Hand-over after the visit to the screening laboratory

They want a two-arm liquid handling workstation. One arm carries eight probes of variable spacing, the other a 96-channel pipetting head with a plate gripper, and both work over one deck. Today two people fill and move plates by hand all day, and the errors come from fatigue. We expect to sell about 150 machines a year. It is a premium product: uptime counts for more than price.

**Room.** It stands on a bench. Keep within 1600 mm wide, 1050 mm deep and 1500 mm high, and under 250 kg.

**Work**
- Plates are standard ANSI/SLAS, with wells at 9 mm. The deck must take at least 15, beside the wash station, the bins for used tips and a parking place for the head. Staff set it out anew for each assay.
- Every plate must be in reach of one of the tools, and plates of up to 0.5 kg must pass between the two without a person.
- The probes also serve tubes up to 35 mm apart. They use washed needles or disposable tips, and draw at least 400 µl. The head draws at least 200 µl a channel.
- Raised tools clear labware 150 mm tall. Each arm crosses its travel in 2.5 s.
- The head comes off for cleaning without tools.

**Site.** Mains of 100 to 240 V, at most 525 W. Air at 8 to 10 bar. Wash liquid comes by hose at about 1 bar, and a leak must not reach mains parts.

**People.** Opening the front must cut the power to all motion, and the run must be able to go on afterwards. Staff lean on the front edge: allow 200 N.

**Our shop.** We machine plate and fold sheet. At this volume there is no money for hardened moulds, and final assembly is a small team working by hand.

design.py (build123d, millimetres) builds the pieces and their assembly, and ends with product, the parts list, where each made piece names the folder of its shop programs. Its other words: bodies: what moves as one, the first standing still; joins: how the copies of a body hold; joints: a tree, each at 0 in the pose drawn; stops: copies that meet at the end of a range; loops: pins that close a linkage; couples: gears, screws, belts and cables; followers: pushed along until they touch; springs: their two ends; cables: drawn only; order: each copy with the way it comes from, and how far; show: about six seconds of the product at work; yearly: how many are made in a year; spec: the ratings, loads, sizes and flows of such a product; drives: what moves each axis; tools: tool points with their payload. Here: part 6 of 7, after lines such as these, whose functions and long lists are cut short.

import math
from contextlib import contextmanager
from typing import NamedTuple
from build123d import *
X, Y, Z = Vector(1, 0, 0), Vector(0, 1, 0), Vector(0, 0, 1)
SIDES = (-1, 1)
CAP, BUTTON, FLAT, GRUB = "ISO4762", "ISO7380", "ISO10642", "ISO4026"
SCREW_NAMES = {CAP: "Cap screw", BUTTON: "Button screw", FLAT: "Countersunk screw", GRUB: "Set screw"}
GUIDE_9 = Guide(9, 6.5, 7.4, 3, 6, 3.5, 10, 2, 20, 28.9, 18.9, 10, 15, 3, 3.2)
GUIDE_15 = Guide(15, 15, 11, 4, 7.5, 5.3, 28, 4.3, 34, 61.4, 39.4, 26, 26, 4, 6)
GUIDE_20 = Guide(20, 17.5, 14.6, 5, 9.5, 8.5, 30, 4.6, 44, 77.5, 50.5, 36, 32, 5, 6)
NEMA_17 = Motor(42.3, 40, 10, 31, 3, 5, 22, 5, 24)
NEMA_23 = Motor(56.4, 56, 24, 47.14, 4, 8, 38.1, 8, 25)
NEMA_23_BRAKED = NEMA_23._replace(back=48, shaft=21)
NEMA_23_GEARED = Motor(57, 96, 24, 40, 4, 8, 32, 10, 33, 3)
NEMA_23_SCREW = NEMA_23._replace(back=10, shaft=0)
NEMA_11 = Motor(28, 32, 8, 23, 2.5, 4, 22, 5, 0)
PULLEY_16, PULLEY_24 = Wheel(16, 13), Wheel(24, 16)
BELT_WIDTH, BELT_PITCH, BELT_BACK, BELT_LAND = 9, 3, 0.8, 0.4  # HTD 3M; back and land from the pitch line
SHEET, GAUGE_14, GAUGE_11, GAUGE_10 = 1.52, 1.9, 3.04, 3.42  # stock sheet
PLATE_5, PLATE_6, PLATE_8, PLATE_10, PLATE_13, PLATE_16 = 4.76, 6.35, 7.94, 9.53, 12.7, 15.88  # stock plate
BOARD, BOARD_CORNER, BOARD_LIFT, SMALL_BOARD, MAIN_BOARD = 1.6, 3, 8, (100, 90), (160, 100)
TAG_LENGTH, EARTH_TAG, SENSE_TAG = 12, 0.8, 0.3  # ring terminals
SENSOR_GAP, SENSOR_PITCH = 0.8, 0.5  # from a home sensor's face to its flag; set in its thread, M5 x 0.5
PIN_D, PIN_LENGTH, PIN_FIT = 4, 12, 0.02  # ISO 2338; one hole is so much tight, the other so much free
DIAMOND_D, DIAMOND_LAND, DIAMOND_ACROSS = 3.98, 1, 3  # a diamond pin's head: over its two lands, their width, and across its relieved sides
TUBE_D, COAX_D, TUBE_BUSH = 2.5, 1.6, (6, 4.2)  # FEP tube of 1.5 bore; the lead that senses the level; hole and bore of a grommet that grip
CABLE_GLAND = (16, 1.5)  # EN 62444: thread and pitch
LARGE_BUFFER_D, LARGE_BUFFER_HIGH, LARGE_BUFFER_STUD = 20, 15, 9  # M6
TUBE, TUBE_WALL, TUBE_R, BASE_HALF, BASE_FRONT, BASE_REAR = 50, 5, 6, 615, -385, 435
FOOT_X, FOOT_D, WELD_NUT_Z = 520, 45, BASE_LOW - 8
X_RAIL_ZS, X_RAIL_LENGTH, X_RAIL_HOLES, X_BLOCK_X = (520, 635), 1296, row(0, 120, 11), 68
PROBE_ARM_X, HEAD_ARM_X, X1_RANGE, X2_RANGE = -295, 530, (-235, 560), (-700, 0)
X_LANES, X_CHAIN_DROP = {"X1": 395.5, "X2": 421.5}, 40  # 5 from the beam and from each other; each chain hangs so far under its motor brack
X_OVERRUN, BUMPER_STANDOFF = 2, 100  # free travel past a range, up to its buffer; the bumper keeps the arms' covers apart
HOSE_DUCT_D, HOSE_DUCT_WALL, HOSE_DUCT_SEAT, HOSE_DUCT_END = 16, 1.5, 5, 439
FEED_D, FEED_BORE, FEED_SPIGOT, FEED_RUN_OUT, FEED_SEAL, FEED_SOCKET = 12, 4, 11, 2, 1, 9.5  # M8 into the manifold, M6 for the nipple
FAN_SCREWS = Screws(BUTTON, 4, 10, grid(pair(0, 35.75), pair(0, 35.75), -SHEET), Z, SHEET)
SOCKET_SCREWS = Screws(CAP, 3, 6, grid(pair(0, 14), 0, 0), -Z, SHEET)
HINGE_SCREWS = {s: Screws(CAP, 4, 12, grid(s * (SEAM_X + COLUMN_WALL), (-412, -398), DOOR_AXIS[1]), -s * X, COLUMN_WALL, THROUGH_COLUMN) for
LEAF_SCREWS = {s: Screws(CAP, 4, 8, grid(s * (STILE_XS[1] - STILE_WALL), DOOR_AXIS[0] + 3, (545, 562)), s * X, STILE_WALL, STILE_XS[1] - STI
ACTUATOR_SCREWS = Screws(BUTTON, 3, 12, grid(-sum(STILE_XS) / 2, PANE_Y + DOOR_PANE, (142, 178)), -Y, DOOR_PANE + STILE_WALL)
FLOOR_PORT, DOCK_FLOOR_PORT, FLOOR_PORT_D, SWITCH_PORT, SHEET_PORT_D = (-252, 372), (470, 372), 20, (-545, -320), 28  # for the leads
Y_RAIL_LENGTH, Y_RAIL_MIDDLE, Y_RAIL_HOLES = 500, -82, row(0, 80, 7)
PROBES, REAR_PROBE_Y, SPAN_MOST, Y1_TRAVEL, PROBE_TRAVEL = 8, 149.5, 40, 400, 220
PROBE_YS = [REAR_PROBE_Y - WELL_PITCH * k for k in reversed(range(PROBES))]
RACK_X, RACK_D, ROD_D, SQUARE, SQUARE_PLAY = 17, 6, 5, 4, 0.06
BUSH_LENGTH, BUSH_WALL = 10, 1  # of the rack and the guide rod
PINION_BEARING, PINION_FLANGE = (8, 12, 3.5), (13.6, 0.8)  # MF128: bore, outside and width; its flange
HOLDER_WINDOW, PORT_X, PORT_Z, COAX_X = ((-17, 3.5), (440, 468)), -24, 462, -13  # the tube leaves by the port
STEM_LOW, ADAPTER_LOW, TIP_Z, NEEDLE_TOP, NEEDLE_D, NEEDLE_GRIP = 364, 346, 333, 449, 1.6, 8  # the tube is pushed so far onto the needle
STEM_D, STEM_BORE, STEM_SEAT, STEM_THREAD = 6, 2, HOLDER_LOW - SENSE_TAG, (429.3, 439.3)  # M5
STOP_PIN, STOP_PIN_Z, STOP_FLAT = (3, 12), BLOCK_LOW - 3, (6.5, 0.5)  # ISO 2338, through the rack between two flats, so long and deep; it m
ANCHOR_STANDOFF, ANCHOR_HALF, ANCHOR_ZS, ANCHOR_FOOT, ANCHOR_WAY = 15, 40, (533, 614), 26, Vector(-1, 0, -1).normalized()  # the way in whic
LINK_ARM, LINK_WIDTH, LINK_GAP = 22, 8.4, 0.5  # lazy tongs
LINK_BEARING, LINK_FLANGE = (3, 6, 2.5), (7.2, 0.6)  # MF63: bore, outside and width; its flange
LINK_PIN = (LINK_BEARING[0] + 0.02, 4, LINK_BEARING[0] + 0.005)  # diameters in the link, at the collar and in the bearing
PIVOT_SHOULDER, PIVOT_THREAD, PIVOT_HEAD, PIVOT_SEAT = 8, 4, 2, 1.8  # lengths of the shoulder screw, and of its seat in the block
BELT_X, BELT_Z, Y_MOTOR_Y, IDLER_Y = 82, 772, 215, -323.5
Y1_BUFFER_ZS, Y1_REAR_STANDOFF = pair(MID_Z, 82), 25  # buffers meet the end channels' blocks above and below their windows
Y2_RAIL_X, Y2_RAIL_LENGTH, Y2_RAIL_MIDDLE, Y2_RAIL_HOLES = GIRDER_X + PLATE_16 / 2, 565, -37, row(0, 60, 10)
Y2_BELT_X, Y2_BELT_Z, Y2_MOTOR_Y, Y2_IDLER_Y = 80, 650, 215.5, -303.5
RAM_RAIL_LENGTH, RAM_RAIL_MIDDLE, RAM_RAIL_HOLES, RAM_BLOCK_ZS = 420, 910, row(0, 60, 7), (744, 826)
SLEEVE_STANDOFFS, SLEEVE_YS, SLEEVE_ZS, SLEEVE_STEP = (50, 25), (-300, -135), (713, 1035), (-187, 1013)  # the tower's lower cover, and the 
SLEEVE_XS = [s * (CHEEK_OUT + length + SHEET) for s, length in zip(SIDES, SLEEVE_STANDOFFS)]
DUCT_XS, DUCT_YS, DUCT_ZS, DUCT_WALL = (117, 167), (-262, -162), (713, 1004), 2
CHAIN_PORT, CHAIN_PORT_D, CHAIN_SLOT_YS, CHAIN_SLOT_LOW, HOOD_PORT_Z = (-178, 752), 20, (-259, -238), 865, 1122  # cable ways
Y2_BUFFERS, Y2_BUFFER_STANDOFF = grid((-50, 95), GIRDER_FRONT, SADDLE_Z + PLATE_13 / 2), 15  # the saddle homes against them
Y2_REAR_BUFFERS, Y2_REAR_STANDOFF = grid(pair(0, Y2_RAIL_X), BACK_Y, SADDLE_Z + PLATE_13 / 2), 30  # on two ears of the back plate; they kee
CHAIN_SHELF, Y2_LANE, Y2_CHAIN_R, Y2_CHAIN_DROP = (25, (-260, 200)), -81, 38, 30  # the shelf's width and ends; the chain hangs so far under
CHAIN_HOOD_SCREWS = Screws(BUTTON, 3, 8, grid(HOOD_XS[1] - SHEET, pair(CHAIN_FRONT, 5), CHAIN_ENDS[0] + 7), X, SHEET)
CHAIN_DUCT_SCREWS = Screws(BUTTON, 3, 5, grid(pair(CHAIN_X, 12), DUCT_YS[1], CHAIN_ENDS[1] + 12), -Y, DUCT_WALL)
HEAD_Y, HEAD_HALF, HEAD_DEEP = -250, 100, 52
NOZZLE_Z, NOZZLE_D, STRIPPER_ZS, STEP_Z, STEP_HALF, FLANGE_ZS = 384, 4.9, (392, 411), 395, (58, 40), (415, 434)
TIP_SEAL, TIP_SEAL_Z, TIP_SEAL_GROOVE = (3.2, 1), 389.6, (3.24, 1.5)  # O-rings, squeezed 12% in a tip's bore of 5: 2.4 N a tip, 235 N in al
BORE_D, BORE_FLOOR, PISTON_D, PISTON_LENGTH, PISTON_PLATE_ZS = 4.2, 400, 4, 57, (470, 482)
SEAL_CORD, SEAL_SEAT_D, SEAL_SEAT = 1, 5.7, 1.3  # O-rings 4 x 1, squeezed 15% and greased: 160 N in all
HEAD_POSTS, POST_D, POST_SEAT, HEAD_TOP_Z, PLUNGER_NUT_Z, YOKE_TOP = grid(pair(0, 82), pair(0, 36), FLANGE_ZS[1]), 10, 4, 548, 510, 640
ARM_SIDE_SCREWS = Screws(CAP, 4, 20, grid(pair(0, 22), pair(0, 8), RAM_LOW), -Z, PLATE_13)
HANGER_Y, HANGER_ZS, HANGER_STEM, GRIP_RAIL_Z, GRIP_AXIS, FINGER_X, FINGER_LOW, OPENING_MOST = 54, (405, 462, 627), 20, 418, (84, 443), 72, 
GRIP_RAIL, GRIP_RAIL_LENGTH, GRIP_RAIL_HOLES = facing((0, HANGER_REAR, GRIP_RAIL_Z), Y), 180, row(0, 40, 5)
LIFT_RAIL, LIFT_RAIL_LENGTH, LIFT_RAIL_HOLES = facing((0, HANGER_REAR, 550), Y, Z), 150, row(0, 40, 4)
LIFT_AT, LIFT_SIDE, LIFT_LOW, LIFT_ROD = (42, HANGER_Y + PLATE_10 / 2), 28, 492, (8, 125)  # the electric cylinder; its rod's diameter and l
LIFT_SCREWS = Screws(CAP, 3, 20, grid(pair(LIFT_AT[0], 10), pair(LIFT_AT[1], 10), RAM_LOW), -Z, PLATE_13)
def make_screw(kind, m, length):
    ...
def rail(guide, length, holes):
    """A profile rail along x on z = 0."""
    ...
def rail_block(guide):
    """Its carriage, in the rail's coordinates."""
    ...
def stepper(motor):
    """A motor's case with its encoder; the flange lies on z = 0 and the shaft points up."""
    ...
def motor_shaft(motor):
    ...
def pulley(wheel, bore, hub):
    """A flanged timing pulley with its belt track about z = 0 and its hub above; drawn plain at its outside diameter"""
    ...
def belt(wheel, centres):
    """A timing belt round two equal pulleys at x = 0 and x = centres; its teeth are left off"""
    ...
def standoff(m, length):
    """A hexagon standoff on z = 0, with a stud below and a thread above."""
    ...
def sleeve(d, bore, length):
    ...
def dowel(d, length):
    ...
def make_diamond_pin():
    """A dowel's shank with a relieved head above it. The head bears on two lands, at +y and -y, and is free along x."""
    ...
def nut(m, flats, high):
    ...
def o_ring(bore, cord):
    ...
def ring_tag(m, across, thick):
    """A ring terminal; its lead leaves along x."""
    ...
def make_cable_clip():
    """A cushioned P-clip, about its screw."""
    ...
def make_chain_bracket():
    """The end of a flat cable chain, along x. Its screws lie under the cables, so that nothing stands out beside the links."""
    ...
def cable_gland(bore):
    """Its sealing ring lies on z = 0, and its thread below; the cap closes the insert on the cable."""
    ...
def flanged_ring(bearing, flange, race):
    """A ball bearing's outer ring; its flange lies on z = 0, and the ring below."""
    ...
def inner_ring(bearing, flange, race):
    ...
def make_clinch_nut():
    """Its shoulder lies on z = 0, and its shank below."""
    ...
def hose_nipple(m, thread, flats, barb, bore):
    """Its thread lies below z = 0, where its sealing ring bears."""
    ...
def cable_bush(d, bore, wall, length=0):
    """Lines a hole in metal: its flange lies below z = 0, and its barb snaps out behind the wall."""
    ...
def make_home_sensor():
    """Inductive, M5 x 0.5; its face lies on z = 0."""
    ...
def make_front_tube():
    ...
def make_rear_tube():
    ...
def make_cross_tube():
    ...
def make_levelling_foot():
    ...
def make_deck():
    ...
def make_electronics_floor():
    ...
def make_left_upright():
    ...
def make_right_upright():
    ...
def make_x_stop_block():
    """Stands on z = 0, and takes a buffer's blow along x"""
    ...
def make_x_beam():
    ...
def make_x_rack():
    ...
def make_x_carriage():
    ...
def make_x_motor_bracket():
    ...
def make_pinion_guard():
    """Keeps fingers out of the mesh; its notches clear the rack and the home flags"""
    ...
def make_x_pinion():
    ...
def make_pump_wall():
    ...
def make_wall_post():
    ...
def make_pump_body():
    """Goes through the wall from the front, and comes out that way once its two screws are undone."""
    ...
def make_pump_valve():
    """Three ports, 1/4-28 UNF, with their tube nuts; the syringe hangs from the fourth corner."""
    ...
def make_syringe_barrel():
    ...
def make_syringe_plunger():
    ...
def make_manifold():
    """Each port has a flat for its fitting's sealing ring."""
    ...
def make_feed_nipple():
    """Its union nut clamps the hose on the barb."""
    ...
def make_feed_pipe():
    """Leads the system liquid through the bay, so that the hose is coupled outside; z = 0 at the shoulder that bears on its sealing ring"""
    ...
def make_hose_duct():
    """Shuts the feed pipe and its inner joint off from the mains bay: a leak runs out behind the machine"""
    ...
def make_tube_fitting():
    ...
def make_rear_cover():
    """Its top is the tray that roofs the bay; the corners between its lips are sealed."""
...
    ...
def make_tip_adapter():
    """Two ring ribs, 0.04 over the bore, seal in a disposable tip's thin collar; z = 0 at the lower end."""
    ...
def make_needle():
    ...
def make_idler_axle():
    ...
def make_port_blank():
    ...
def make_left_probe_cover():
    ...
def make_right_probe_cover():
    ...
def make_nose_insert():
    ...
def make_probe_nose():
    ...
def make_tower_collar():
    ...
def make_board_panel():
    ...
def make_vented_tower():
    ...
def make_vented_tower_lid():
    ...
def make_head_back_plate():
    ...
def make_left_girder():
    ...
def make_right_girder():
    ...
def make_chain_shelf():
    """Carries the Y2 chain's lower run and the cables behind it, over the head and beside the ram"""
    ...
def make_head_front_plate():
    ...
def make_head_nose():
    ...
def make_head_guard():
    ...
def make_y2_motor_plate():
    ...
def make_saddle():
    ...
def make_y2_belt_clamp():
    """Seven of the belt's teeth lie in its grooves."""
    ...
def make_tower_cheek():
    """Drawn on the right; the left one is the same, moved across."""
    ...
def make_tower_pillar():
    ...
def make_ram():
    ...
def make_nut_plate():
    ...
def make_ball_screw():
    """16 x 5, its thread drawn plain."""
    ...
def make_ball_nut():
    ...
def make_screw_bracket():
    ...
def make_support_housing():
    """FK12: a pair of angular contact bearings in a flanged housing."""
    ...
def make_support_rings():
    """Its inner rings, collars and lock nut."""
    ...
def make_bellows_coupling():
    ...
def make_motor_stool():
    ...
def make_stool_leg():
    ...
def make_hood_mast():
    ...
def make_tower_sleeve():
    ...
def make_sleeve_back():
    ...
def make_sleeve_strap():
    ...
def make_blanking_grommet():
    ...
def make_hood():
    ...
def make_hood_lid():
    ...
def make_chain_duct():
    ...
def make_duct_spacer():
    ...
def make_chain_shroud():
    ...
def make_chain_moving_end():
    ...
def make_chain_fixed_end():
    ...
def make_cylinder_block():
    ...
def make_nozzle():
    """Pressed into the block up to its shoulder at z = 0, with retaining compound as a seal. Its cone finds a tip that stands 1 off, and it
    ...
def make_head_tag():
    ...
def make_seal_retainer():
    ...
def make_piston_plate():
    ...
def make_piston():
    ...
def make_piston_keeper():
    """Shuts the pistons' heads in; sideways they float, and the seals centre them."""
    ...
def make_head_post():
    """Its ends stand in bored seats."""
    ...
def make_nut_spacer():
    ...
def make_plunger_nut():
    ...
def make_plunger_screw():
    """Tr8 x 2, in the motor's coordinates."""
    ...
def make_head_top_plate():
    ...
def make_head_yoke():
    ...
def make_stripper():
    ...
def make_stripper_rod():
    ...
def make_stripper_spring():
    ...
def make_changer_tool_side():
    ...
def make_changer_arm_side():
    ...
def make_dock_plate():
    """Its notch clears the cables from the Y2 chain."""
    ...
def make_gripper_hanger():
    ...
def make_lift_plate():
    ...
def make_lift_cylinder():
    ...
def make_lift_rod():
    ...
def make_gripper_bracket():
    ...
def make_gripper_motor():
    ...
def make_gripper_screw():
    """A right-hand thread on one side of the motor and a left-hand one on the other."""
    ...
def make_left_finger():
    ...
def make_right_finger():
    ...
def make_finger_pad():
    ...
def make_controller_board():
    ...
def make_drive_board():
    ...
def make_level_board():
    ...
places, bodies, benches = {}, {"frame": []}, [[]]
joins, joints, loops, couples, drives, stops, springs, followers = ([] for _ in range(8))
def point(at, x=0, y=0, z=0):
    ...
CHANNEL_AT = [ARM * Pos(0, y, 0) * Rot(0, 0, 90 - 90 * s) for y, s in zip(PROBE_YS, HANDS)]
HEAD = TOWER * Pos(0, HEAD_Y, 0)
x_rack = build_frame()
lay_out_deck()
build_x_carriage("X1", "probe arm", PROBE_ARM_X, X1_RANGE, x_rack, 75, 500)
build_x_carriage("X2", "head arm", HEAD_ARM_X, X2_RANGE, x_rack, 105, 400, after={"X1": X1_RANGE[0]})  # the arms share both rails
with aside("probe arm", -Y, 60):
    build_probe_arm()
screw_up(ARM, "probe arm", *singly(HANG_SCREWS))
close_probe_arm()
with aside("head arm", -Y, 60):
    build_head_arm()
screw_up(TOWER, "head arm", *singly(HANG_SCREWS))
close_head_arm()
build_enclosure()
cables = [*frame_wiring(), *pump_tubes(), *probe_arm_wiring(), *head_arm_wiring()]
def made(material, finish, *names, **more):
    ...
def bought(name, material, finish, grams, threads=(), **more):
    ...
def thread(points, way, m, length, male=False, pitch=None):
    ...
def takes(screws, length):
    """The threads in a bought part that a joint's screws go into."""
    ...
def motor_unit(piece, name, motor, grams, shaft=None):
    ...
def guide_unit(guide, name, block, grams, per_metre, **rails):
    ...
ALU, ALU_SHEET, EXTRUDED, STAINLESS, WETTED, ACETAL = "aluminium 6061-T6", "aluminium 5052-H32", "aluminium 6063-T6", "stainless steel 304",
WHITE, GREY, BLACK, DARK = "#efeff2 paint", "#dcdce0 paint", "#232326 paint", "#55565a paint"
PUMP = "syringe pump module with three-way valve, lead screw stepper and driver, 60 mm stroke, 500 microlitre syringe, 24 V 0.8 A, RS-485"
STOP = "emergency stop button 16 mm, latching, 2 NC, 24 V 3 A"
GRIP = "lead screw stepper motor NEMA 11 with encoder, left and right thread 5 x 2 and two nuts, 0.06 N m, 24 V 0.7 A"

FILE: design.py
PLUNGE = "lead screw stepper motor NEMA 23 with thrust bearings and encoder, Tr8 x 2 and nut, 1.1 N m, 24 V 1.7 A"
LIFT = "electric cylinder 28 x 28, lead screw stepper with encoder, lead 2, stroke 80, 65 N, 24 V 0.7 A"
CHANGER = "tool changer 60, spring-locked, released by air, with index pins, 14 contacts and lock sensor"
STAY = "gas spring 4/12, 80 N, stroke 100, with two eyes 6.1"
CHAIN = "cable chain 37 x 18, bend radius 38, with tapped steel end brackets"
pieces = {
    **made("mild steel S235", BLACK, "Front tube", "Rear tube", "Cross tube"),
    **made("steel DC01", BLACK, "Pump wall", "Rear cover", "Rear hatch", "Tall tip stand", "Low tip stand", "Head dock", "Tip frame", "Tip comb"),
    **made("steel DC01", "zinc steel", "Electronics floor"),
    **made(ALU, "#55565a anodised aluminium", "Deck", "Left upright", "Right upright"),
    **made(EXTRUDED, DARK, "Left column", "Right column"),
    **made(EXTRUDED, WHITE, "Fascia", "Left stile", "Right stile", "Door rail", "Deck rim", "Wall post"),
    **made(EXTRUDED, GREY, "Chain duct"),
    **made(EXTRUDED, "aluminium", "X beam", "Hose duct"),
    **made(ALU, "aluminium", "X carriage", "X stop block", "X motor bracket", "Probe back plate", "Probe side plate", "Probe front plate", "Z motor plate", "Motor shelf", "Idler bracket",
           "Head back plate", "Y2 motor plate", "Saddle", "Tower cheek", "Tower pillar", "Ram", "Nut plate", "Screw bracket", "Motor stool", "Stool leg", "Duct spacer", "Y2 belt clamp", "Belt clamp",
           "Chain shelf", "Dock plate", "Lift plate", "Gripper hanger", "Gripper bracket", "Left finger", "Right finger"),
    **made(ALU, "#dcdce0 anodised aluminium", "Left girder", "Right girder"),
    **made(ALU, GREY, "Head front plate"),
    **made(ALU, "black anodised aluminium", "Channel block", "Plate tile", "Seal retainer", "Piston plate", "Nut spacer", "Head top plate", "Head yoke"),
    **made(ALU, "#8d8d8b anodised aluminium", "Cylinder block", "Stripper"),
    **made(ALU_SHEET, GREY, "Left probe cover", "Right probe cover", "Vented tower", "Vented tower lid", "Tower sleeve", "Sleeve back", "Sleeve strap", "Hood", "Hood lid", "Chain shroud"),
    **made(ALU_SHEET, WHITE, "Head guard", "Left side rail", "Right side rail", "Nameplate"),
    **made(ALU_SHEET, DARK, "Door stop"),
    **made(ALU_SHEET, BLACK, "Port blank"),
    **made(ALU_SHEET, "aluminium", "Board panel", "Hood mast", "Tile clip", "Pinion guard", "Head tag", "Tube anchor"),
    **made(STAINLESS, "stainless steel", "Channel ear", "Drive ear", "Span link", "End link", "Rear link", "Piston keeper"),
    **made(WETTED, "stainless steel", "Needle", "Tip adapter", "Nozzle"),
    **made(WETTED, "stainless steel", "Feed pipe", threads=thread([(0, 0, -FEED_RUN_OUT)], -Z, 8, FEED_SPIGOT - FEED_RUN_OUT, True)),
    **made(WETTED, "#2a2a2c paint", "Probe stem", threads=thread([(0, 0, STEM_THREAD[0])], Z, 5, STEM_THREAD[1] - STEM_THREAD[0], True)),
    **made("stainless steel 303", "stainless steel", "Z rack", "Guide rod", "Square shaft", "Head post", "Stay pin", "Link pin", "Dock peg", "Stand peg"),
    **made("brass C360", "brass", "Z pinion", "Shaft journal"),
    **made("steel C45", "blackened steel", "X pinion"),
    **made(ACETAL, "black plastic", "Rack cap", "Drag pad"),
    **made(ACETAL, "black plastic", "Manifold", threads=thread([(0, 0, HOSE_DUCT_SEAT + FEED_RUN_OUT - FEED_SEAL)], Z, 8, FEED_SPIGOT - FEED_RUN_OUT + 2)),
    **made(ACETAL, "black plastic", "Probe holder", threads=thread([(0, 0, STEM_THREAD[0])], Z, 5, HOLDER_WINDOW[1][0] - STEM_THREAD[0])),
    **made(ACETAL, "#e4e4e2 plastic", "Wash bowl", "Tower collar"),
    **made("ABS", "#efeff2 plastic", "Left post", "Right post", "Sill", "Post block", "Sill block", "Sill rib"),
    **made("ABS", "#dcdce0 plastic", "Probe nose", "Head nose"),
    **made("PA12", WHITE, "Button bezel"),
    **made("acrylic", "#86ee96 plastic", "Left lens", "Right lens"),
    **made("PC", "clear", "Door pane", "Side pane"),
    **made("rubber NBR", "black rubber", "Finger pad"),
    **made(STAINLESS, "stainless steel", "Stripper spring"),
    **made("FR4", "green", "Controller board", "Drive board", "Level board"),
    **guide_unit(GUIDE_20, "profile rail and carriage 20, standard, 17.8 kN", "Rail block 20", 300, 2.2, X_rail=X_RAIL_LENGTH),
    **guide_unit(GUIDE_15, "profile rail and carriage 15, standard, 11.4 kN", "Rail block 15", 180, 1.45, Tower_Y_rail=Y2_RAIL_LENGTH, Ram_rail=RAM_RAIL_LENGTH),
    **guide_unit(GUIDE_9, "profile rail and carriage miniature 9, standard, 1.86 kN", "Rail block 9", 16, 0.38, Probe_Y_rail=Y_RAIL_LENGTH, Gripper_rail=GRIP_RAIL_LENGTH, Lift_rail=LIFT_RAIL_LENGTH),
    **motor_unit("Stepper 17", "NEMA 17 stepper motor 42 x 40 with encoder, D shaft 5, 0.42 N m, 24 V 1.7 A", NEMA_17, 310),
    **motor_unit("Stepper 23", "NEMA 23 closed-loop stepper motor 56 x 56 with encoder and driver, 1.2 N m, 24 V 2 A, RS-485", NEMA_23, 850),
    **motor_unit("Braked stepper 23", "NEMA 23 closed-loop stepper motor 56 x 56 with encoder, driver and spring-applied brake 1 N m, 1.2 N m, 24 V 2.4 A, RS-485", NEMA_23_BRAKED, 1200),
    **motor_unit("Geared stepper 23", "NEMA 23 closed-loop stepper motor 1.2 N m with encoder, driver and planetary gearbox 3:1, keyed shaft 10, 24 V 2 A, RS-485", NEMA_23_GEARED, 1600),
    **motor_unit("Gripper motor", GRIP, NEMA_11, 125, "Gripper screw"),
    **motor_unit("Plunger motor", PLUNGE, NEMA_23_SCREW, 750, "Plunger screw"),
    "Lift cylinder": bought(LIFT, "aluminium", "black anodised aluminium", 310, takes(LIFT_SCREWS, 9)),
    "Lift rod": bought(LIFT, "stainless steel 303", "ground steel", 40, thread([(*LIFT_AT, HANGER_ZS[1])], -Z, 4, 8, True)),
    "Finger nut": bought(GRIP, "bronze", "bronze", 10),
    "Plunger nut": bought(PLUNGE, "brass", "brass", 16),
    "Ball screw": bought("ball screw and nut 16 x 5, thread 330 long, 13.5 kN", "bearing steel", "ground steel", 540),
    "Ball nut": bought("ball screw and nut 16 x 5, thread 330 long, 13.5 kN", "bearing steel", "ground steel", 220),
    "Support housing": bought("ball screw support FK12, paired angular contact ball bearings, with lock nut", "steel", "blackened steel", 210),
    "Support rings": bought("ball screw support FK12, paired angular contact ball bearings, with lock nut", "bearing steel", "ground steel", 50),
    "Bellows coupling": bought("bellows coupling with clamp hubs, 8 to 10, 2 N m", "aluminium", "aluminium", 30),
    "Shaft coupling": bought("flexible beam coupling with clamp hubs, 5 D to 4 square, 0.5 N m", "aluminium", "aluminium", 9),
    **{f"Shaft bearing {name}": {"bought": "BEARING 6800"} for name in ("outer", "inner")},
    **{f"Pinion bearing {name}": bought("flanged miniature ball bearing MF128ZZ, 8 x 12 x 3.5", "bearing steel", "ground steel", grams) for name, grams in (("outer", 0.7), ("inner", 0.45))},
    **{f"Link bearing {name}": bought("flanged miniature ball bearing MF63ZZ, 3 x 6 x 2.5, radial clearance MC1, 0 to 0.005", "bearing steel", "ground steel", grams) for name, grams in (("outer", 0.24), ("inner", 0.1))},
    **{f"{name} bush": bought(f"dry-running polymer sleeve bearing {d} x {d + 2 * BUSH_WALL} x {BUSH_LENGTH}", ACETAL, "#d8d2b0 plastic", 0.3) for name, d in (("Rack", RACK_D), ("Rod", ROD_D))},
    **{f"Pulley {w.teeth}": bought(f"toothed pulley HTD 3M-09 with flanges and one set screw, {w.teeth} teeth, bore {m.d}", "aluminium", "aluminium", w.teeth, thread([(w.hub / 2, 0, BELT_WIDTH / 2 + 5)], -X, 3, (w.hub - m.d) / 2))
       for w, m in ((PULLEY_16, NEMA_17), (PULLEY_24, NEMA_23))},
    **{piece: bought("idler pulley HTD 3M on ball bearings, with its axle", "aluminium", "aluminium", grams) for piece, grams in (("Idler 16", 9), ("Idler 24", 18), ("Idler axle", 5))},
    "Probe Y belt": bought("timing belt HTD 3M, 9 wide, steel cord, 1125 long", "rubber", "black rubber", 24, flexible=True),
    "Tower Y belt": bought("timing belt HTD 3M, 9 wide, steel cord, 1110 long", "rubber", "black rubber", 23, flexible=True),
    "X rack": bought("gear rack module 1.5, 15 x 18, drilled", "steel C45", "blackened steel", 2400),
    "Link shim": bought("precision shim 3 x 4 x 0.5", STAINLESS, "stainless steel", 0.02),
    "Link pivot": bought("precision shoulder screw 3 x 8, M2, shoulder ground to h5", "steel", "blackened steel", 0.8, thread([(0, 0, -PIVOT_SHOULDER)], -Z, 2, PIVOT_THREAD, True)),
    "Stripper rod": bought("shoulder screw 5 x 36, M4", "steel", "blackened steel", 8, thread([(0, 0, 0)], -Z, 4, 8, True)),
    "Nose insert": {"bought": "INSERT M4x8"},
    "Dowel": {"bought": "ISO2338 6x20"},
    "Small dowel": {"bought": f"ISO2338 {PIN_D}x{PIN_LENGTH}"},
    "Diamond pin": bought(f"diamond locating pin {PIN_D} x {PIN_LENGTH}, shank m6, head {DIAMOND_D} with lands of {DIAMOND_LAND}, hardened and ground", "steel", "ground steel", 0.9),
    **{f"Nut M{m}": {"bought": f"ISO4032 M{m}"} for m in (3, 4)},
    "Weld nut": bought("hexagon weld nut DIN 929 M10", "steel", BLACK, 10, thread([(0, 0, 0)], Z, 10, 8)),
    "Clinch nut": bought("self-clinching nut M4 for sheet from 1.4", "steel", "zinc steel", 0.7, thread([(0, 0, -1.4)], Z, 4, 3.4)),
    **{f"{place} seal": {"bought": f"ORING {size}", "material": "rubber FKM"} for place, size in (("Piston", "4x1"), ("Tip", "3.2x1"))},
    "Spring plunger": bought("spring plunger M4 x 9 with steel pin and locking patch, stroke 1.5, 10 N", STAINLESS, "stainless steel", 0.6, thread([(0, 0, 0.4)], Z, 4, 9, True)),
    "Stop pin": {"bought": "ISO2338 {}x{}".format(*STOP_PIN)},
    "Post collar": bought("clamp collar 10 x 20 x 9", "aluminium", "aluminium", 6),
    "Sense tag": bought("solder tag M5", "brass", "tin", 0.11),
    "Feed seal": bought("sealing ring 8 x 12 x 1", "PTFE", "white plastic", 0.15),
    "Feed nipple": bought("hose nipple M6 with sealing ring and union nut, for 6 bore, 10 bar", WETTED, "stainless steel", 14, thread([(0, 0, 0)], -Z, 6, 8, True)),
    "Drain nipple": bought("hose nipple M10 with sealing ring, for 6 bore", WETTED, "stainless steel", 18, thread([(0, 0, 0)], -Z, 10, 20, True)),
    "Cable clip": bought("cushioned P-clip 15, cable clamp for strain relief", "steel and rubber", "black rubber", 5),
    "Chain bracket": bought("end bracket with strain relief, of a cable chain 21 x 18, bend radius 100, 800 long", "PA6", "#1b1b1c plastic", 4),
    "Y2 chain bracket": bought("end bracket with strain relief, of a cable chain 21 x 18, bend radius 38, 320 long", "PA6", "#1b1b1c plastic", 4),
    **{f"{place} gland": bought(f"brass cable gland M16 x 1.5, cable {sizes} mm, IP68, with sealing ring", "brass", "nickel", 24, thread([(0, 0, 0)], -Z, CABLE_GLAND[0], 6, True, CABLE_GLAND[1]))
       for place, sizes in (("Cable", "5 to 9"), ("Hose", "4 to 7"))},
    "Gland nut": bought("lock nut M16 x 1.5 for a cable gland", "brass", "nickel", 3, thread([(0, 0, 0)], Z, CABLE_GLAND[0], 2.8, pitch=CABLE_GLAND[1])),
    "Stay cylinder": bought(STAY, "steel", "black paint", 50),
    "Stay rod": bought(STAY, "steel", "blackened steel", 18),
    "Piston": bought("ejector pin DIN 1530 A, 4 x 57, stainless, hardened and polished", "stainless steel 420", "ground steel", 6.4),
    "Post bush": bought("sintered bronze bush 10 x 14 x 12", "sintered bronze", "bronze", 6),
    "Changer arm side": bought(CHANGER, "aluminium", "black anodised aluminium", 260, takes(ARM_SIDE_SCREWS, 9)),
    "Changer tool side": bought(CHANGER, "aluminium", "black anodised aluminium", 90),
    "Home sensor": bought("inductive proximity sensor M5 x 0.5, PNP output 200 mA, 24 V 10 mA", STAINLESS, "stainless steel", 5, thread([(0, 0, 0)], Z, 5, 30, True, SENSOR_PITCH)),
    "Sensor nut": {"bought": "ISO4035 M5x0.5"},
    **{f"{place} bush": bought(f"snap-in cable grommet for a hole of {d}", "rubber", "black rubber", 2) for place, d in (("Cable", CHAIN_PORT_D), ("Floor", FLOOR_PORT_D), ("Sheet", SHEET_PORT_D), ("Lead", 8), ("Lamp", 8))},
    **{f"{place} bush": bought(f"snap-in strain relief grommet for a hole of {TUBE_BUSH[0]}", "rubber", "black rubber", 0.3) for place in ("Anchor", "Holder")},
    "Board standoff": bought("hexagon standoff M3 x 8, male and female", "brass", "brass", 1.7, thread([(0, 0, 0)], -Z, 3, 6, True) + thread([(0, 0, BOARD_LIFT)], -Z, 3, 6)),

    **{f"Standoff {n}": bought(f"hexagon standoff M4 x {n}, male and female", "steel", "zinc steel", round(n / 3), thread([(0, 0, 0)], -Z, 4, 8, True) + thread([(0, 0, n)], -Z, 4, 8))
       for n in (*SLEEVE_STANDOFFS, Y1_REAR_STANDOFF, Y2_BUFFER_STANDOFF, Y2_REAR_STANDOFF, ANCHOR_STANDOFF, X_CHAIN_DROP, Y2_CHAIN_DROP)},
    "Bumper standoff": bought(f"hexagon standoff M6 x {BUMPER_STANDOFF}, male and female", "steel", "zinc steel", 68, thread([(0, 0, 0)], -Z, 6, 12, True) + thread([(0, 0, BUMPER_STANDOFF)], -Z, 6, 12)),
    "Chain moving end": bought(CHAIN, "PA6", "#1b1b1c plastic", 42, takes(CHAIN_HOOD_SCREWS, 8)),
    "Chain fixed end": bought(CHAIN, "PA6", "#1b1b1c plastic", 55, takes(CHAIN_DUCT_SCREWS, 3)),
    "Blanking grommet": bought("blanking grommet 24", "rubber", "black rubber", 3),
    "Buffer": bought("rubber buffer 12 x 8, M4", "rubber", "black rubber", 2, thread([(0, 0, 0)], -Z, 4, 6, True)),
    "Large buffer": bought(f"polyurethane buffer {LARGE_BUFFER_D} x {LARGE_BUFFER_HIGH}, 90 Shore A, M6", "rubber PU", "black rubber", 12, thread([(0, 0, 0)], -Z, 6, LARGE_BUFFER_STUD, True)),
    "Levelling foot": bought("levelling foot M10 x 26 with lock nut, base 45, 300 kg", "steel and rubber", "#4a4a4c plastic", 110, thread([(0, 0, WELD_NUT_Z)], Z, 10, 20, True)),
    "Pump body": bought(PUMP, "aluminium", BLACK, 1900),
    "Pump valve": bought(PUMP, "PTFE", "#96979c plastic", 70),
    "Syringe barrel": bought(PUMP, "glass", "#d9d9dc glass", 15),
    "Syringe plunger": bought(PUMP, STAINLESS, "blackened steel", 25),
    "Tube fitting": bought("compression tube fitting M5 with sealing ring, for 2.5 tube", "PEEK", "#c9c9c9 plastic", 0.5, thread([(0, 0, 0)], -Z, 5, 10, True)),
    "Motor supply": bought("enclosed power supply 100-240 V to 24 V 500 W, 20.9 A, with terminal cover and mounting lugs", "aluminium", "aluminium", 830),
    "Logic supply": bought("enclosed power supply 100-240 V to 24 V 60 W, 2.5 A, with terminal cover and mounting lugs", "aluminium", "aluminium", 220),
    "Safety relay": bought("two-channel safety relay 24 V with feedback loop, three safety contacts 6 A and a monitor contact", "PA6", "#e2b900 plastic", 350),
    "Main fuse": bought("fuse holder with screw cap and fuse T20 A, 32 V DC", "PA6", "black plastic", 60),
    "Contactor": bought("DC contactor, 35 A at 24 V DC, coil 24 V 3 W with suppressor, mirror contact", "PA6", "#8a8a8c plastic", 320),
    "Inrush limiter": bought("electronic inrush current limiter 24 V DC, 25 A", "PA6", "#8a8a8c plastic", 140),
    "Air valve": bought("3/2 solenoid air valve 24 V 2 W, vented at rest, with regulator and pressure switch, 10 bar", "aluminium", "aluminium", 300),
    "Fuse block": bought("five-way fuse block 24 V with screw caps, fuses 3 x T8 A, T2 A and T1.6 A, and bus terminals", "PA6", "black plastic", 220),
    "Fan": bought("axial fan 80 x 80 x 25, 24 V 2 W", "PBT", "black plastic", 80, takes(FAN_SCREWS, 10)),
    "Mains inlet": bought("IEC C14 inlet with two-pole switch, fuse T6.3 A and filter, insulating boot, 250 V 10 A", "PA6", "black plastic", 60),
    "USB socket": bought("panel socket USB B with brass inserts and lead, 5 V", "PVC", "black plastic", 15, takes(SOCKET_SCREWS, 6)),
    "Air inlet": bought("flanged push-in bulkhead fitting for 6 mm tube, 10 bar", "brass", "nickel", 25, takes(SOCKET_SCREWS, 6)),
    "Wash pump socket": bought("flanged panel socket, five poles, 24 V 2 A and RS-485, with brass inserts", "PA6", "black plastic", 15, takes(SOCKET_SCREWS, 6)),
    "Earth tag": bought("serrated ring terminal M4 for 1.5 mm2", "copper", "tin", 0.5),
    "LED strip": bought("green LED strip 24 V 3 W, 320 long, self-adhesive", "polyimide", "white plastic", 6),
    "Stop button": bought(STOP, "PA6", "#e8e8ea plastic", 14, thread([(0, 0, 0)], -Z, 16, 26, True, 1)),
    "Stop button cap": bought(STOP, "PA6", "#d3303a plastic", 3),
    "Stop button nut": bought("panel nut M16 x 1", "PA6", "black plastic", 1, thread([(0, 0, 0)], Z, 16, 4, pitch=1)),
    "Door switch": bought("non-contact safety door switch 24 V, 2 NC, sure to close within 10 mm", "PBT", "#4a4a4c plastic", 40),
    "Door actuator": bought("coded magnet for a safety door switch", "PBT", "#4a4a4c plastic", 12, takes(ACTUATOR_SCREWS, 7)),
    **{f"{hand} hinge case": bought(f"torque hinge 4 N m, {hand.lower()}, pivot type", "zinc", "zinc steel", 55, takes(HINGE_SCREWS[s], 10.4)) for s, hand in zip(SIDES, ("Left", "Right"))},
    **{f"{hand} hinge leaf": bought(f"torque hinge 4 N m, {hand.lower()}, pivot type", "steel", "zinc steel", 45, takes(LEAF_SCREWS[s], 5.4)) for s, hand in zip(SIDES, ("Left", "Right"))},
    "Microplate": bought("96-well microplate, ANSI/SLAS", "PS", "#666a78 plastic", 45, prop=True),
    "Trough": bought("reagent trough 120 mL", "PP", "#5d5e62 plastic", 20, prop=True),
    "Reservoir": bought("reagent reservoir 600 mL, ANSI/SLAS footprint", "PP", "#77787c plastic", 55, prop=True),
    "Tip bin": bought("autoclavable box with rim, 140 x 90 x 75", "PP", "#2c2c30 plastic", 65),
    "Tip tray": bought("tray of 96 conductive tips, 200 microlitres", "PP", "#2c2c30 plastic", 90, prop=True),
    "Grey tip tray": bought("tray of 96 conductive tips, 175 microlitres", "PP", "#85879a plastic", 90, prop=True),
    **{piece: {"bought": f"{kind} {piece.split()[-1]}", "finish": "stainless steel"} for piece in places for kind, name in SCREW_NAMES.items() if piece.startswith(name)},
}


def probes_over(x, y):
    return {"X1": x - PROBE_ARM_X, "Y1": y - sum(PROBE_YS) / PROBES}


def head_over(x, y):
    return {"X2": x - HEAD_ARM_X, "Y2": y - HEAD_Y}


def lowered(probes, head):
    return {**{f"Z{k + 1}": -probes for k in range(PROBES)}, "Z head": -head}


def drawn_up(stroke):
    return {f"syringe {k + 1}": -stroke for k in range(PROBES)}


def placed(piece, shape):
    return [at * shape for at in places[piece]]


if __name__ == "__main__":
    assembly = Compound(children=[
        *placed("Front tube", make_front_tube()),  # Front tube
        *placed("Cross tube", make_cross_tube()),  # Cross tube
        *placed("Rear tube", make_rear_tube()),  # Rear tube
        *placed("Weld nut", nut(10, 17, 8)),  # Weld nut
        *placed("Lead bush", cable_bush(8, 5.5, TUBE)),  # Lead bush
        *placed("Levelling foot", make_levelling_foot()),  # Levelling foot
        *placed("Deck", make_deck()),  # Deck
        *placed("Wash bowl", make_wash_bowl()),  # Wash bowl
        *placed("Drain nipple", hose_nipple(10, 20, 14, 7, 4.5)),  # Drain nipple
        *placed("Electronics floor", make_electronics_floor()),  # Electronics floor
        *placed("Floor bush", cable_bush(FLOOR_PORT_D, 16, GAUGE_11)),  # Floor bush
        *placed("Earth tag", ring_tag(4, 8, EARTH_TAG)),  # Earth tag
        *placed("Nut M4", nut(4, 7, 3.2)),  # Nut M4
        *placed("Motor supply", floor_unit("Motor supply")),  # Motor supply
        *placed("Logic supply", floor_unit("Logic supply")),  # Logic supply
        *placed("Safety relay", floor_unit("Safety relay")),  # Safety relay
        *placed("Air valve", floor_unit("Air valve")),  # Air valve
        *placed("Main fuse", floor_unit("Main fuse")),  # Main fuse
        *placed("Contactor", floor_unit("Contactor")),  # Contactor
        *placed("Inrush limiter", floor_unit("Inrush limiter")),  # Inrush limiter
        *placed("Fuse block", floor_unit("Fuse block")),  # Fuse block
        *placed("Wall post", make_wall_post()),  # Wall post
        *placed("Board standoff", standoff(3, BOARD_LIFT)),  # Board standoff
        *placed("Controller board", make_controller_board()),  # Controller board
        *placed("Left upright", make_left_upright()),  # Left upright
        *placed("Dowel", dowel(6, 20)),  # Dowel
        *placed("Small dowel", dowel(PIN_D, PIN_LENGTH)),  # Small dowel
        *placed("Diamond pin", make_diamond_pin()),  # Diamond pin
        *placed("Lamp bush", cable_bush(8, 5.5, PLATE_13)),  # Lamp bush
        *placed("Right upright", make_right_upright()),  # Right upright
        *placed("Pump wall", make_pump_wall()),  # Pump wall
        *placed("Manifold", make_manifold()),  # Manifold
        *placed("Feed seal", sleeve(FEED_D, 8.2, FEED_SEAL)),  # Feed seal
        *placed("Feed pipe", make_feed_pipe()),  # Feed pipe
        *placed("Feed nipple", make_feed_nipple()),  # Feed nipple
        *placed("Hose duct", make_hose_duct()),  # Hose duct
        *placed("Tube fitting", make_tube_fitting()),  # Tube fitting
        *placed("Pump body", make_pump_body()),  # Pump body
        *placed("Pump valve", make_pump_valve()),  # Pump valve
        *placed("Syringe barrel", make_syringe_barrel()),  # Syringe barrel
        *placed("Syringe plunger", make_syringe_plunger()),  # Syringe plunger
        *placed("X beam", make_x_beam()),  # X beam
        *placed("X rail", rail(GUIDE_20, X_RAIL_LENGTH, X_RAIL_HOLES)),  # X rail
        *placed("X rack", make_x_rack()),  # X rack
        *placed("Rear cover", make_rear_cover()),  # Rear cover
        *placed("Rear hatch", make_rear_hatch()),  # Rear hatch
        *placed("Clinch nut", make_clinch_nut()),  # Clinch nut
        *placed("Chain bracket", make_chain_bracket()),  # Chain bracket
        *placed("Cable gland", cable_gland(8)),  # Cable gland
        *placed("Hose gland", cable_gland(6)),  # Hose gland
        *placed("Gland nut", nut(CABLE_GLAND[0], 19, 2.8)),  # Gland nut
        *placed("Sheet bush", cable_bush(SHEET_PORT_D, 24, SHEET)),  # Sheet bush
        *placed("Cable clip", make_cable_clip()),  # Cable clip
        *placed("Fan", make_fan()),  # Fan
        *placed("Mains inlet", make_mains_inlet()),  # Mains inlet
        *placed("USB socket", panel_socket(11)),  # USB socket
        *placed("Air inlet", panel_socket(6)),  # Air inlet
        *placed("Wash pump socket", panel_socket(11)),  # Wash pump socket
        *placed("Nut M3", nut(3, 5.5, 2.4)),  # Nut M3
        *placed("Plate tile", make_plate_tile()),  # Plate tile
        *placed("Tile clip", make_tile_clip()),  # Tile clip
        *placed("Trough", make_trough()),  # Trough
        *placed("Microplate", make_microplate()),  # Microplate
        *placed("Tall tip stand", make_tall_tip_stand()),  # Tall tip stand
        *placed("Tip tray", make_tip_tray()),  # Tip tray
        *placed("Low tip stand", make_low_tip_stand()),  # Low tip stand
        *placed("Tip frame", make_tip_frame()),  # Tip frame
        *placed("Stand peg", make_stand_peg()),  # Stand peg
        *placed("Grey tip tray", make_tip_tray()),  # Grey tip tray
        *placed("Head dock", make_head_dock()),  # Head dock
        *placed("Dock peg", make_dock_peg()),  # Dock peg
        *placed("Tip comb", make_tip_comb()),  # Tip comb
        *placed("Tip bin", make_tip_bin()),  # Tip bin
        *placed("Reservoir", make_reservoir()),  # Reservoir
        *placed("Rail block 20", rail_block(GUIDE_20)),  # Rail block 20
        *placed("X carriage", make_x_carriage()),  # X carriage
        *placed("X motor bracket", make_x_motor_bracket()),  # X motor bracket
        *placed("Geared stepper 23", stepper(NEMA_23_GEARED)),  # Geared stepper 23
        *placed("Geared stepper 23 shaft", motor_shaft(NEMA_23_GEARED)),  # Geared stepper 23 shaft
        *placed("X pinion", make_x_pinion()),  # X pinion
        *placed("Home sensor", make_home_sensor()),  # Home sensor
        *placed("Sensor nut", nut(5, 8, 2.5)),  # Sensor nut
        *placed("Pinion guard", make_pinion_guard()),  # Pinion guard
        *placed("X stop block", make_x_stop_block()),  # X stop block
        *placed("Large buffer", make_large_buffer()),  # Large buffer
        *placed("Bumper standoff", standoff(6, BUMPER_STANDOFF)),  # Bumper standoff
        *placed("Standoff 40", standoff(4, X_CHAIN_DROP)),  # Standoff 40
        *placed("Buffer", make_buffer()),  # Buffer
        *placed("Probe back plate", make_probe_back_plate()),  # Probe back plate
        *placed("Probe side plate", make_probe_side_plate()),  # Probe side plate
        *placed("Probe Y rail", rail(GUIDE_9, Y_RAIL_LENGTH, Y_RAIL_HOLES)),  # Probe Y rail
        *placed("Z motor plate", make_z_motor_plate()),  # Z motor plate
        *placed("Stepper 17", stepper(NEMA_17)),  # Stepper 17
        *placed("Stepper 17 shaft", motor_shaft(NEMA_17)),  # Stepper 17 shaft
        *placed("Shaft coupling", make_shaft_coupling()),  # Shaft coupling
        *placed("Rail block 9", rail_block(GUIDE_9)),  # Rail block 9
        *placed("Channel block", make_channel_block()),  # Channel block
        *placed("Rack bush", guide_bush(RACK_D)),  # Rack bush
        *placed("Rod bush", guide_bush(ROD_D)),  # Rod bush
        *placed("Z rack", make_z_rack()),  # Z rack
        *placed("Guide rod", make_guide_rod()),  # Guide rod
        *placed("Drag pad", make_drag_pad()),  # Drag pad
        *placed("Spring plunger", make_spring_plunger()),  # Spring plunger
        *placed("Stop pin", dowel(*STOP_PIN)),  # Stop pin
        *placed("Rack cap", make_rack_cap()),  # Rack cap
        *placed("Probe holder", make_probe_holder()),  # Probe holder
        *placed("Holder bush", cable_bush(*TUBE_BUSH, HOLDER_WINDOW[0][0] - PORT_X)),  # Holder bush
        *placed("Sense tag", ring_tag(5, 8, SENSE_TAG)),  # Sense tag
        *placed("Probe stem", make_probe_stem()),  # Probe stem
        *placed("Tip adapter", make_tip_adapter()),  # Tip adapter
        *placed("Needle", make_needle()),  # Needle
        *placed("Z pinion", make_z_pinion()),  # Z pinion
        *placed("Pinion bearing outer", flanged_ring(PINION_BEARING, PINION_FLANGE, 4.75)),  # Pinion bearing outer
        *placed("Pinion bearing inner", inner_ring(PINION_BEARING, PINION_FLANGE, 4.6)),  # Pinion bearing inner
        *placed("Link shim", sleeve(LINK_PIN[1], LINK_BEARING[0] + 0.05, LINK_GAP)),  # Link shim
        *placed("End link", make_end_link()),  # End link
        *placed("Span link", make_span_link()),  # Span link
        *placed("Rear link", make_rear_link()),  # Rear link
        *placed("Link bearing outer", flanged_ring(LINK_BEARING, LINK_FLANGE, 2.12)),  # Link bearing outer
        *placed("Link bearing inner", inner_ring(LINK_BEARING, LINK_FLANGE, 2.1)),  # Link bearing inner
        *placed("Link pin", make_link_pin()),  # Link pin
        *placed("Link pivot", make_link_pivot()),  # Link pivot
        *placed("Drive ear", make_drive_ear()),  # Drive ear
        *placed("Channel ear", make_channel_ear()),  # Channel ear
        *placed("Square shaft", make_square_shaft()),  # Square shaft
        *placed("Probe front plate", make_probe_front_plate()),  # Probe front plate
        *placed("Shaft journal", make_shaft_journal()),  # Shaft journal
        *placed("Shaft bearing outer", make_shaft_bearing_outer()),  # Shaft bearing outer
        *placed("Shaft bearing inner", make_shaft_bearing_inner()),  # Shaft bearing inner
        *placed("Motor shelf", make_motor_shelf()),  # Motor shelf
        *placed("Pulley 16", pulley(PULLEY_16, NEMA_17.d, 7)),  # Pulley 16
        *placed("Idler bracket", make_idler_bracket()),  # Idler bracket
        *placed("Idler axle", make_idler_axle()),  # Idler axle
        *placed("Idler 16", pulley(PULLEY_16, 6.1, 0)),  # Idler 16
        *placed("Probe Y belt", belt(PULLEY_16, Y_MOTOR_Y - IDLER_Y)),  # Probe Y belt
        *placed("Belt clamp", make_belt_clamp()),  # Belt clamp
        *placed("Board panel", make_board_panel()),  # Board panel
        *placed("Drive board", make_drive_board()),  # Drive board
        *placed("Level board", make_level_board()),  # Level board
        *placed("Tube anchor", make_tube_anchor()),  # Tube anchor
        *placed("Anchor bush", cable_bush(*TUBE_BUSH, SHEET)),  # Anchor bush
        *placed("Probe nose", make_probe_nose()),  # Probe nose
        *placed("Nose insert", make_nose_insert()),  # Nose insert
        *placed("Left probe cover", make_left_probe_cover()),  # Left probe cover
        *placed("Tower collar", make_tower_collar()),  # Tower collar
        *placed("Right probe cover", make_right_probe_cover()),  # Right probe cover
        *placed("Port blank", make_port_blank()),  # Port blank
        *placed("Vented tower", make_vented_tower()),  # Vented tower
        *placed("Vented tower lid", make_vented_tower_lid()),  # Vented tower lid
        *placed("Head back plate", make_head_back_plate()),  # Head back plate
        *placed("Y2 motor plate", make_y2_motor_plate()),  # Y2 motor plate
        *placed("Stepper 23", stepper(NEMA_23)),  # Stepper 23
        *placed("Stepper 23 shaft", motor_shaft(NEMA_23)),  # Stepper 23 shaft
        *placed("Pulley 24", pulley(PULLEY_24, NEMA_23.d, 7)),  # Pulley 24
        *placed("Left girder", make_left_girder()),  # Left girder
        *placed("Tower Y rail", rail(GUIDE_15, Y2_RAIL_LENGTH, Y2_RAIL_HOLES)),  # Tower Y rail
        *placed("Right girder", make_right_girder()),  # Right girder
        *placed("Rail block 15", rail_block(GUIDE_15)),  # Rail block 15
        *placed("Idler 24", pulley(PULLEY_24, 6.1, 0)),  # Idler 24
        *placed("Saddle", make_saddle()),  # Saddle
        *placed("Standoff 30", standoff(4, Y2_CHAIN_DROP)),  # Standoff 30
        *placed("Y2 chain bracket", make_chain_bracket()),  # Y2 chain bracket
        *placed("Tower cheek", make_tower_cheek()),  # Tower cheek
        *placed("Y2 belt clamp", make_y2_belt_clamp()),  # Y2 belt clamp
        *placed("Ram", make_ram()),  # Ram
        *placed("Ram rail", rail(GUIDE_15, RAM_RAIL_LENGTH, RAM_RAIL_HOLES)),  # Ram rail
        *placed("Tower pillar", make_tower_pillar()),  # Tower pillar
        *placed("Nut plate", make_nut_plate()),  # Nut plate
        *placed("Ball screw", make_ball_screw()),  # Ball screw
        *placed("Ball nut", make_ball_nut()),  # Ball nut
        *placed("Screw bracket", make_screw_bracket()),  # Screw bracket
        *placed("Support housing", make_support_housing()),  # Support housing
        *placed("Support rings", make_support_rings()),  # Support rings
        *placed("Bellows coupling", make_bellows_coupling()),  # Bellows coupling
        *placed("Stool leg", make_stool_leg()),  # Stool leg
        *placed("Motor stool", make_motor_stool()),  # Motor stool
        *placed("Braked stepper 23", stepper(NEMA_23_BRAKED)),  # Braked stepper 23
        *placed("Braked stepper 23 shaft", motor_shaft(NEMA_23_BRAKED)),  # Braked stepper 23 shaft
        *placed("Hood mast", make_hood_mast()),  # Hood mast
        *placed("Tower Y belt", belt(PULLEY_24, Y2_MOTOR_Y - Y2_IDLER_Y)),  # Tower Y belt
        *placed("Dock plate", make_dock_plate()),  # Dock plate
        *placed("Changer arm side", make_changer_arm_side()),  # Changer arm side
        *placed("Gripper hanger", make_gripper_hanger()),  # Gripper hanger
        *placed("Gripper rail", rail(GUIDE_9, GRIP_RAIL_LENGTH, GRIP_RAIL_HOLES)),  # Gripper rail
        *placed("Lift rail", rail(GUIDE_9, LIFT_RAIL_LENGTH, LIFT_RAIL_HOLES)),  # Lift rail
        *placed("Lift plate", make_lift_plate()),  # Lift plate
        *placed("Lift cylinder", make_lift_cylinder()),  # Lift cylinder
        *placed("Lift rod", make_lift_rod()),  # Lift rod
        *placed("Gripper bracket", make_gripper_bracket()),  # Gripper bracket
        *placed("Gripper motor", make_gripper_motor()),  # Gripper motor
        *placed("Gripper screw", make_gripper_screw()),  # Gripper screw
        *placed("Left finger", make_left_finger()),  # Left finger
        *placed("Finger nut", sleeve(9.97, NEMA_11.d + 0.04, 20)),  # Finger nut
        *placed("Finger pad", make_finger_pad()),  # Finger pad
        *placed("Right finger", make_right_finger()),  # Right finger
        *placed("Chain shelf", make_chain_shelf()),  # Chain shelf
        *placed("Cylinder block", make_cylinder_block()),  # Cylinder block
        *placed("Nozzle", make_nozzle()),  # Nozzle
        *placed("Tip seal", o_ring(*TIP_SEAL)),  # Tip seal
        *placed("Head tag", make_head_tag()),  # Head tag
        *placed("Piston seal", o_ring(PISTON_D, SEAL_CORD)),  # Piston seal
        *placed("Seal retainer", make_seal_retainer()),  # Seal retainer
        *placed("Head post", make_head_post()),  # Head post
        *placed("Stripper", make_stripper()),  # Stripper
        *placed("Stripper spring", make_stripper_spring()),  # Stripper spring
        *placed("Stripper rod", make_stripper_rod()),  # Stripper rod
        *placed("Piston plate", make_piston_plate()),  # Piston plate
        *placed("Post bush", sleeve(14.04, POST_D + 0.05, 12)),  # Post bush
        *placed("Piston", make_piston()),  # Piston
        *placed("Piston keeper", make_piston_keeper()),  # Piston keeper
        *placed("Nut spacer", make_nut_spacer()),  # Nut spacer
        *placed("Plunger nut", make_plunger_nut()),  # Plunger nut
        *placed("Post collar", sleeve(20, POST_D, 9)),  # Post collar
        *placed("Head top plate", make_head_top_plate()),  # Head top plate
        *placed("Plunger motor", stepper(NEMA_23_SCREW)),  # Plunger motor
        *placed("Plunger screw", make_plunger_screw()),  # Plunger screw
        *placed("Head yoke", make_head_yoke()),  # Head yoke
        *placed("Changer tool side", make_changer_tool_side()),  # Changer tool side
        *placed("Standoff 50", standoff(4, SLEEVE_STANDOFFS[0])),  # Standoff 50
        *placed("Standoff 25", standoff(4, SLEEVE_STANDOFFS[1])),  # Standoff 25
        *placed("Tower sleeve", make_tower_sleeve()),  # Tower sleeve
        *placed("Sleeve strap", make_sleeve_strap()),  # Sleeve strap
        *placed("Cable bush", cable_bush(CHAIN_PORT_D, 16, SHEET, DUCT_XS[0] + DUCT_WALL + 1 - SLEEVE_XS[1] + SHEET)),  # Cable bush
        *placed("Sleeve back", make_sleeve_back()),  # Sleeve back
        *placed("Blanking grommet", make_blanking_grommet()),  # Blanking grommet
        *placed("Duct spacer", make_duct_spacer()),  # Duct spacer
        *placed("Chain duct", make_chain_duct()),  # Chain duct
        *placed("Chain fixed end", make_chain_fixed_end()),  # Chain fixed end
        *placed("Hood", make_hood()),  # Hood
        *placed("Chain shroud", make_chain_shroud()),  # Chain shroud
        *placed("Chain moving end", make_chain_moving_end()),  # Chain moving end

        *placed("Hood lid", make_hood_lid()),  # Hood lid
        *placed("Head front plate", make_head_front_plate()),  # Head front plate
        *placed("Standoff 15", standoff(4, Y2_BUFFER_STANDOFF)),  # Standoff 15
        *placed("Head nose", make_head_nose()),  # Head nose
        *placed("Head guard", make_head_guard()),  # Head guard
        *placed("Left column", make_left_column()),  # Left column
        *placed("Left side rail", make_left_side_rail()),  # Left side rail
        *placed("Right column", make_right_column()),  # Right column
        *placed("Right side rail", make_right_side_rail()),  # Right side rail
        *placed("Door switch", make_door_switch()),  # Door switch
        *placed("Door stop", make_door_stop()),  # Door stop
        *placed("Sill", make_sill()),  # Sill
        *placed("Sill block", make_sill_block()),  # Sill block
        *placed("Sill rib", make_sill_rib()),  # Sill rib
        *placed("Button bezel", make_button_bezel()),  # Button bezel
        *placed("Stop button", make_stop_button()),  # Stop button
        *placed("Stop button cap", make_stop_button_cap()),  # Stop button cap
        *placed("Stop button nut", sleeve(19, 16, 4)),  # Stop button nut
        *placed("Fascia", make_fascia()),  # Fascia
        *placed("Nameplate", make_nameplate()),  # Nameplate
        *placed("Door pane", make_door_pane()),  # Door pane
        *placed("Left stile", make_left_stile()),  # Left stile
        *placed("Right stile", make_right_stile()),  # Right stile
        *placed("Door rail", make_door_rail()),  # Door rail
        *placed("Door actuator", make_door_actuator()),  # Door actuator
        *placed("Left hinge case", hinge_case(-1)),  # Left hinge case
        *placed("Left hinge leaf", hinge_leaf(-1)),  # Left hinge leaf
        *placed("Stay cylinder", make_stay_cylinder()),  # Stay cylinder
        *placed("Stay rod", make_stay_rod()),  # Stay rod
        *placed("Stay pin", make_stay_pin()),  # Stay pin
        *placed("Right hinge case", hinge_case(1)),  # Right hinge case
        *placed("Right hinge leaf", hinge_leaf(1)),  # Right hinge leaf
        *placed("Left post", make_left_post()),  # Left post
        *placed("Post block", make_post_block()),  # Post block
        *placed("LED strip", make_led_strip()),  # LED strip
        *placed("Left lens", make_left_lens()),  # Left lens
        *placed("Deck rim", make_deck_rim()),  # Deck rim
        *placed("Side pane", make_side_pane()),  # Side pane
        *placed("Right post", make_right_post()),  # Right post
        *placed("Right lens", make_right_lens()),  # Right lens
        *placed("Button screw M3x5", make_screw(BUTTON, 3, 5)),  # Button screw M3x5
        *placed("Button screw M3x6", make_screw(BUTTON, 3, 6)),  # Button screw M3x6
        *placed("Button screw M3x8", make_screw(BUTTON, 3, 8)),  # Button screw M3x8
        *placed("Button screw M3x10", make_screw(BUTTON, 3, 10)),  # Button screw M3x10
        *placed("Button screw M3x12", make_screw(BUTTON, 3, 12)),  # Button screw M3x12
        *placed("Button screw M4x6", make_screw(BUTTON, 4, 6)),  # Button screw M4x6
        *placed("Button screw M4x8", make_screw(BUTTON, 4, 8)),  # Button screw M4x8
        *placed("Button screw M4x10", make_screw(BUTTON, 4, 10)),  # Button screw M4x10
        *placed("Button screw M4x12", make_screw(BUTTON, 4, 12)),  # Button screw M4x12
        *placed("Button screw M4x20", make_screw(BUTTON, 4, 20)),  # Button screw M4x20
        *placed("Button screw M4x35", make_screw(BUTTON, 4, 35)),  # Button screw M4x35
        *placed("Button screw M5x10", make_screw(BUTTON, 5, 10)),  # Button screw M5x10
        *placed("Cap screw M2.5x10", make_screw(CAP, 2.5, 10)),  # Cap screw M2.5x10
        *placed("Cap screw M3x6", make_screw(CAP, 3, 6)),  # Cap screw M3x6
        *placed("Cap screw M3x8", make_screw(CAP, 3, 8)),  # Cap screw M3x8
        *placed("Cap screw M3x10", make_screw(CAP, 3, 10)),  # Cap screw M3x10
        *placed("Cap screw M3x12", make_screw(CAP, 3, 12)),  # Cap screw M3x12
        *placed("Cap screw M3x16", make_screw(CAP, 3, 16)),  # Cap screw M3x16
        *placed("Cap screw M3x20", make_screw(CAP, 3, 20)),  # Cap screw M3x20
        *placed("Cap screw M3x40", make_screw(CAP, 3, 40)),  # Cap screw M3x40
        *placed("Cap screw M4x8", make_screw(CAP, 4, 8)),  # Cap screw M4x8
        *placed("Cap screw M4x10", make_screw(CAP, 4, 10)),  # Cap screw M4x10
        *placed("Cap screw M4x12", make_screw(CAP, 4, 12)),  # Cap screw M4x12
        *placed("Cap screw M4x14", make_screw(CAP, 4, 14)),  # Cap screw M4x14
        *placed("Cap screw M4x16", make_screw(CAP, 4, 16)),  # Cap screw M4x16
        *placed("Cap screw M4x20", make_screw(CAP, 4, 20)),  # Cap screw M4x20
        *placed("Cap screw M4x25", make_screw(CAP, 4, 25)),  # Cap screw M4x25
        *placed("Cap screw M4x30", make_screw(CAP, 4, 30)),  # Cap screw M4x30
        *placed("Cap screw M4x45", make_screw(CAP, 4, 45)),  # Cap screw M4x45
        *placed("Cap screw M4x50", make_screw(CAP, 4, 50)),  # Cap screw M4x50
        *placed("Cap screw M5x10", make_screw(CAP, 5, 10)),  # Cap screw M5x10
        *placed("Cap screw M5x12", make_screw(CAP, 5, 12)),  # Cap screw M5x12
        *placed("Cap screw M5x16", make_screw(CAP, 5, 16)),  # Cap screw M5x16
        *placed("Cap screw M5x20", make_screw(CAP, 5, 20)),  # Cap screw M5x20
        *placed("Cap screw M5x25", make_screw(CAP, 5, 25)),  # Cap screw M5x25
        *placed("Cap screw M5x75", make_screw(CAP, 5, 75)),  # Cap screw M5x75
        *placed("Cap screw M6x20", make_screw(CAP, 6, 20)),  # Cap screw M6x20
        *placed("Cap screw M6x25", make_screw(CAP, 6, 25)),  # Cap screw M6x25
        *placed("Cap screw M6x30", make_screw(CAP, 6, 30)),  # Cap screw M6x30
        *placed("Cap screw M6x65", make_screw(CAP, 6, 65)),  # Cap screw M6x65
        *placed("Countersunk screw M5x20", make_screw(FLAT, 5, 20)),  # Countersunk screw M5x20
        *placed("Set screw M3x4", make_screw(GRUB, 3, 4)),  # Set screw M3x4
        *placed("Set screw M3x5", make_screw(GRUB, 3, 5)),  # Set screw M3x5
        *placed("Set screw M4x4", make_screw(GRUB, 4, 4)),  # Set screw M4x4
    ])

product = {
    "name": "Two-arm liquid handling workstation",
    "yearly": 150,
    "pieces": pieces,
    "bodies": bodies,
    "joins": joins,
    "joints": joints,
    "stops": stops,
    "loops": loops,
    "couples": couples,
    "followers": followers,
    "springs": springs,
    "drives": drives,
    "tools": [{"on": "Needle-8", "at": point(CHANNEL_AT[-1], z=TIP_Z), "payload_kg": 0.05}, {"on": "Cylinder block-1", "at": point(HEAD, z=NOZZLE_Z), "payload_kg": 0.5},
              {"on": "Right finger-1", "at": point(HEAD, 0, GRIP_AXIS[0], FINGER_LOW + 7), "payload_kg": 0.5}],
    # Mains, 100 to 240 V, 525 VA: fused and switched inlet, to both supplies. Its earth goes to a stud of its own on the floor; pump wall, left upright, deck, rear cover and hatch are each bonded to the floor.
    # Logic rail, 24 V 2.5 A, from the Logic supply; it is never switched, so with the door open every encoder keeps counting and a run can go on afterwards.
    #   It feeds the Safety relay with the contactors' coils (0.35 A), the Controller board, and from its outputs the fan (0.1 A) and two LED strips (0.25 A). Through the Fuse block (T2 A) and a fifth core of each bus cable it feeds the processors,
    #   encoders and sensors of the Drive and Level boards (0.4 A), and the logic inputs of the four motors with drivers and of the eight pumps (0.6 A).
    #   The Controller board's inputs are the dock sensor, the air valve's pressure switch and the relay's monitor contact; USB goes to the rear socket, and three RS-485 pairs to the Fuse block's terminals.
    #   The air valve (0.1 A) is fed in series through the dock sensor, the Safety relay's third contact and the board's transistor: the head is let go only on its dock, with the door shut.
    # Motor rail, 24 V 20.9 A, from the Motor supply through the Main fuse (T20 A), two Contactors in series (35 A each) and the Inrush limiter to the Fuse block. The stop button and the door switch open
    #   the Safety relay; its first two contacts carry only the coils, and it doesn't close again unless both mirror contacts show the contactors open. Four cables leave the block, each with its RS-485 pair:
    #   wash pump, 1 A, fuse T1.6 A: to its socket (2 A), on the pumps' pair; it runs while the syringes stand.
    #   pumps, 6.4 A, fuse T8 A: from module to module; each has its own driver, valve motor and home sensor.
    #   probe arm, 7 A (ten motors of 0.5 A, and X1 2 A), fuse T8 A: X1 chain, three Drive boards, Level board, X1 motor (own driver and encoder). Each axis socket gives 1.7 A a phase and reads the encoder
    #     on the same lead: lower left board Z1, Z3, Z5, Z7; lower right board Z2, Z4, Z6, Z8; upper board span, Y1 and the home sensors of X1 and Y1.
    #     The Level board has a coaxial lead to each probe's tag, whose screen it drives as a guard.
    #   head arm, 7.6 A (X2 2, Y2 2, Z 2.4, plunger 0.8, gripper and its lift 0.4), fuse T8 A: X2 chain, X2 motor (own driver, encoder and home input), Y2 motor (own driver and encoder), Y2 chain, Z chain,
    #     the ram's Drive board, Z motor (own driver and encoder; its brake closes when the rail drops). The ram's board drives the gripper, its lift and, through the changer's contacts, the plunger,
    #     and reads the home sensors of Z and the plunger, and the changer's lock sensor: the ram leaves the dock only when this and the dock sensor agree.
    #   The pumps run only while the probe arm stands, so the rail gives 17 A at most. Span, Y2, the probes, the gripper and its lift home at low current against a stop, which their encoders see.
    # Air, 8 to 10 bar: rear inlet, valve, X2 chain, Y2 chain, Z chain, changer. Liquid: wash pump at the supply bottle, hose, feed pipe, manifold, valves, X1 chain, tube anchors, loops, needles.
    "cables": cables,
    "order": benches[0],
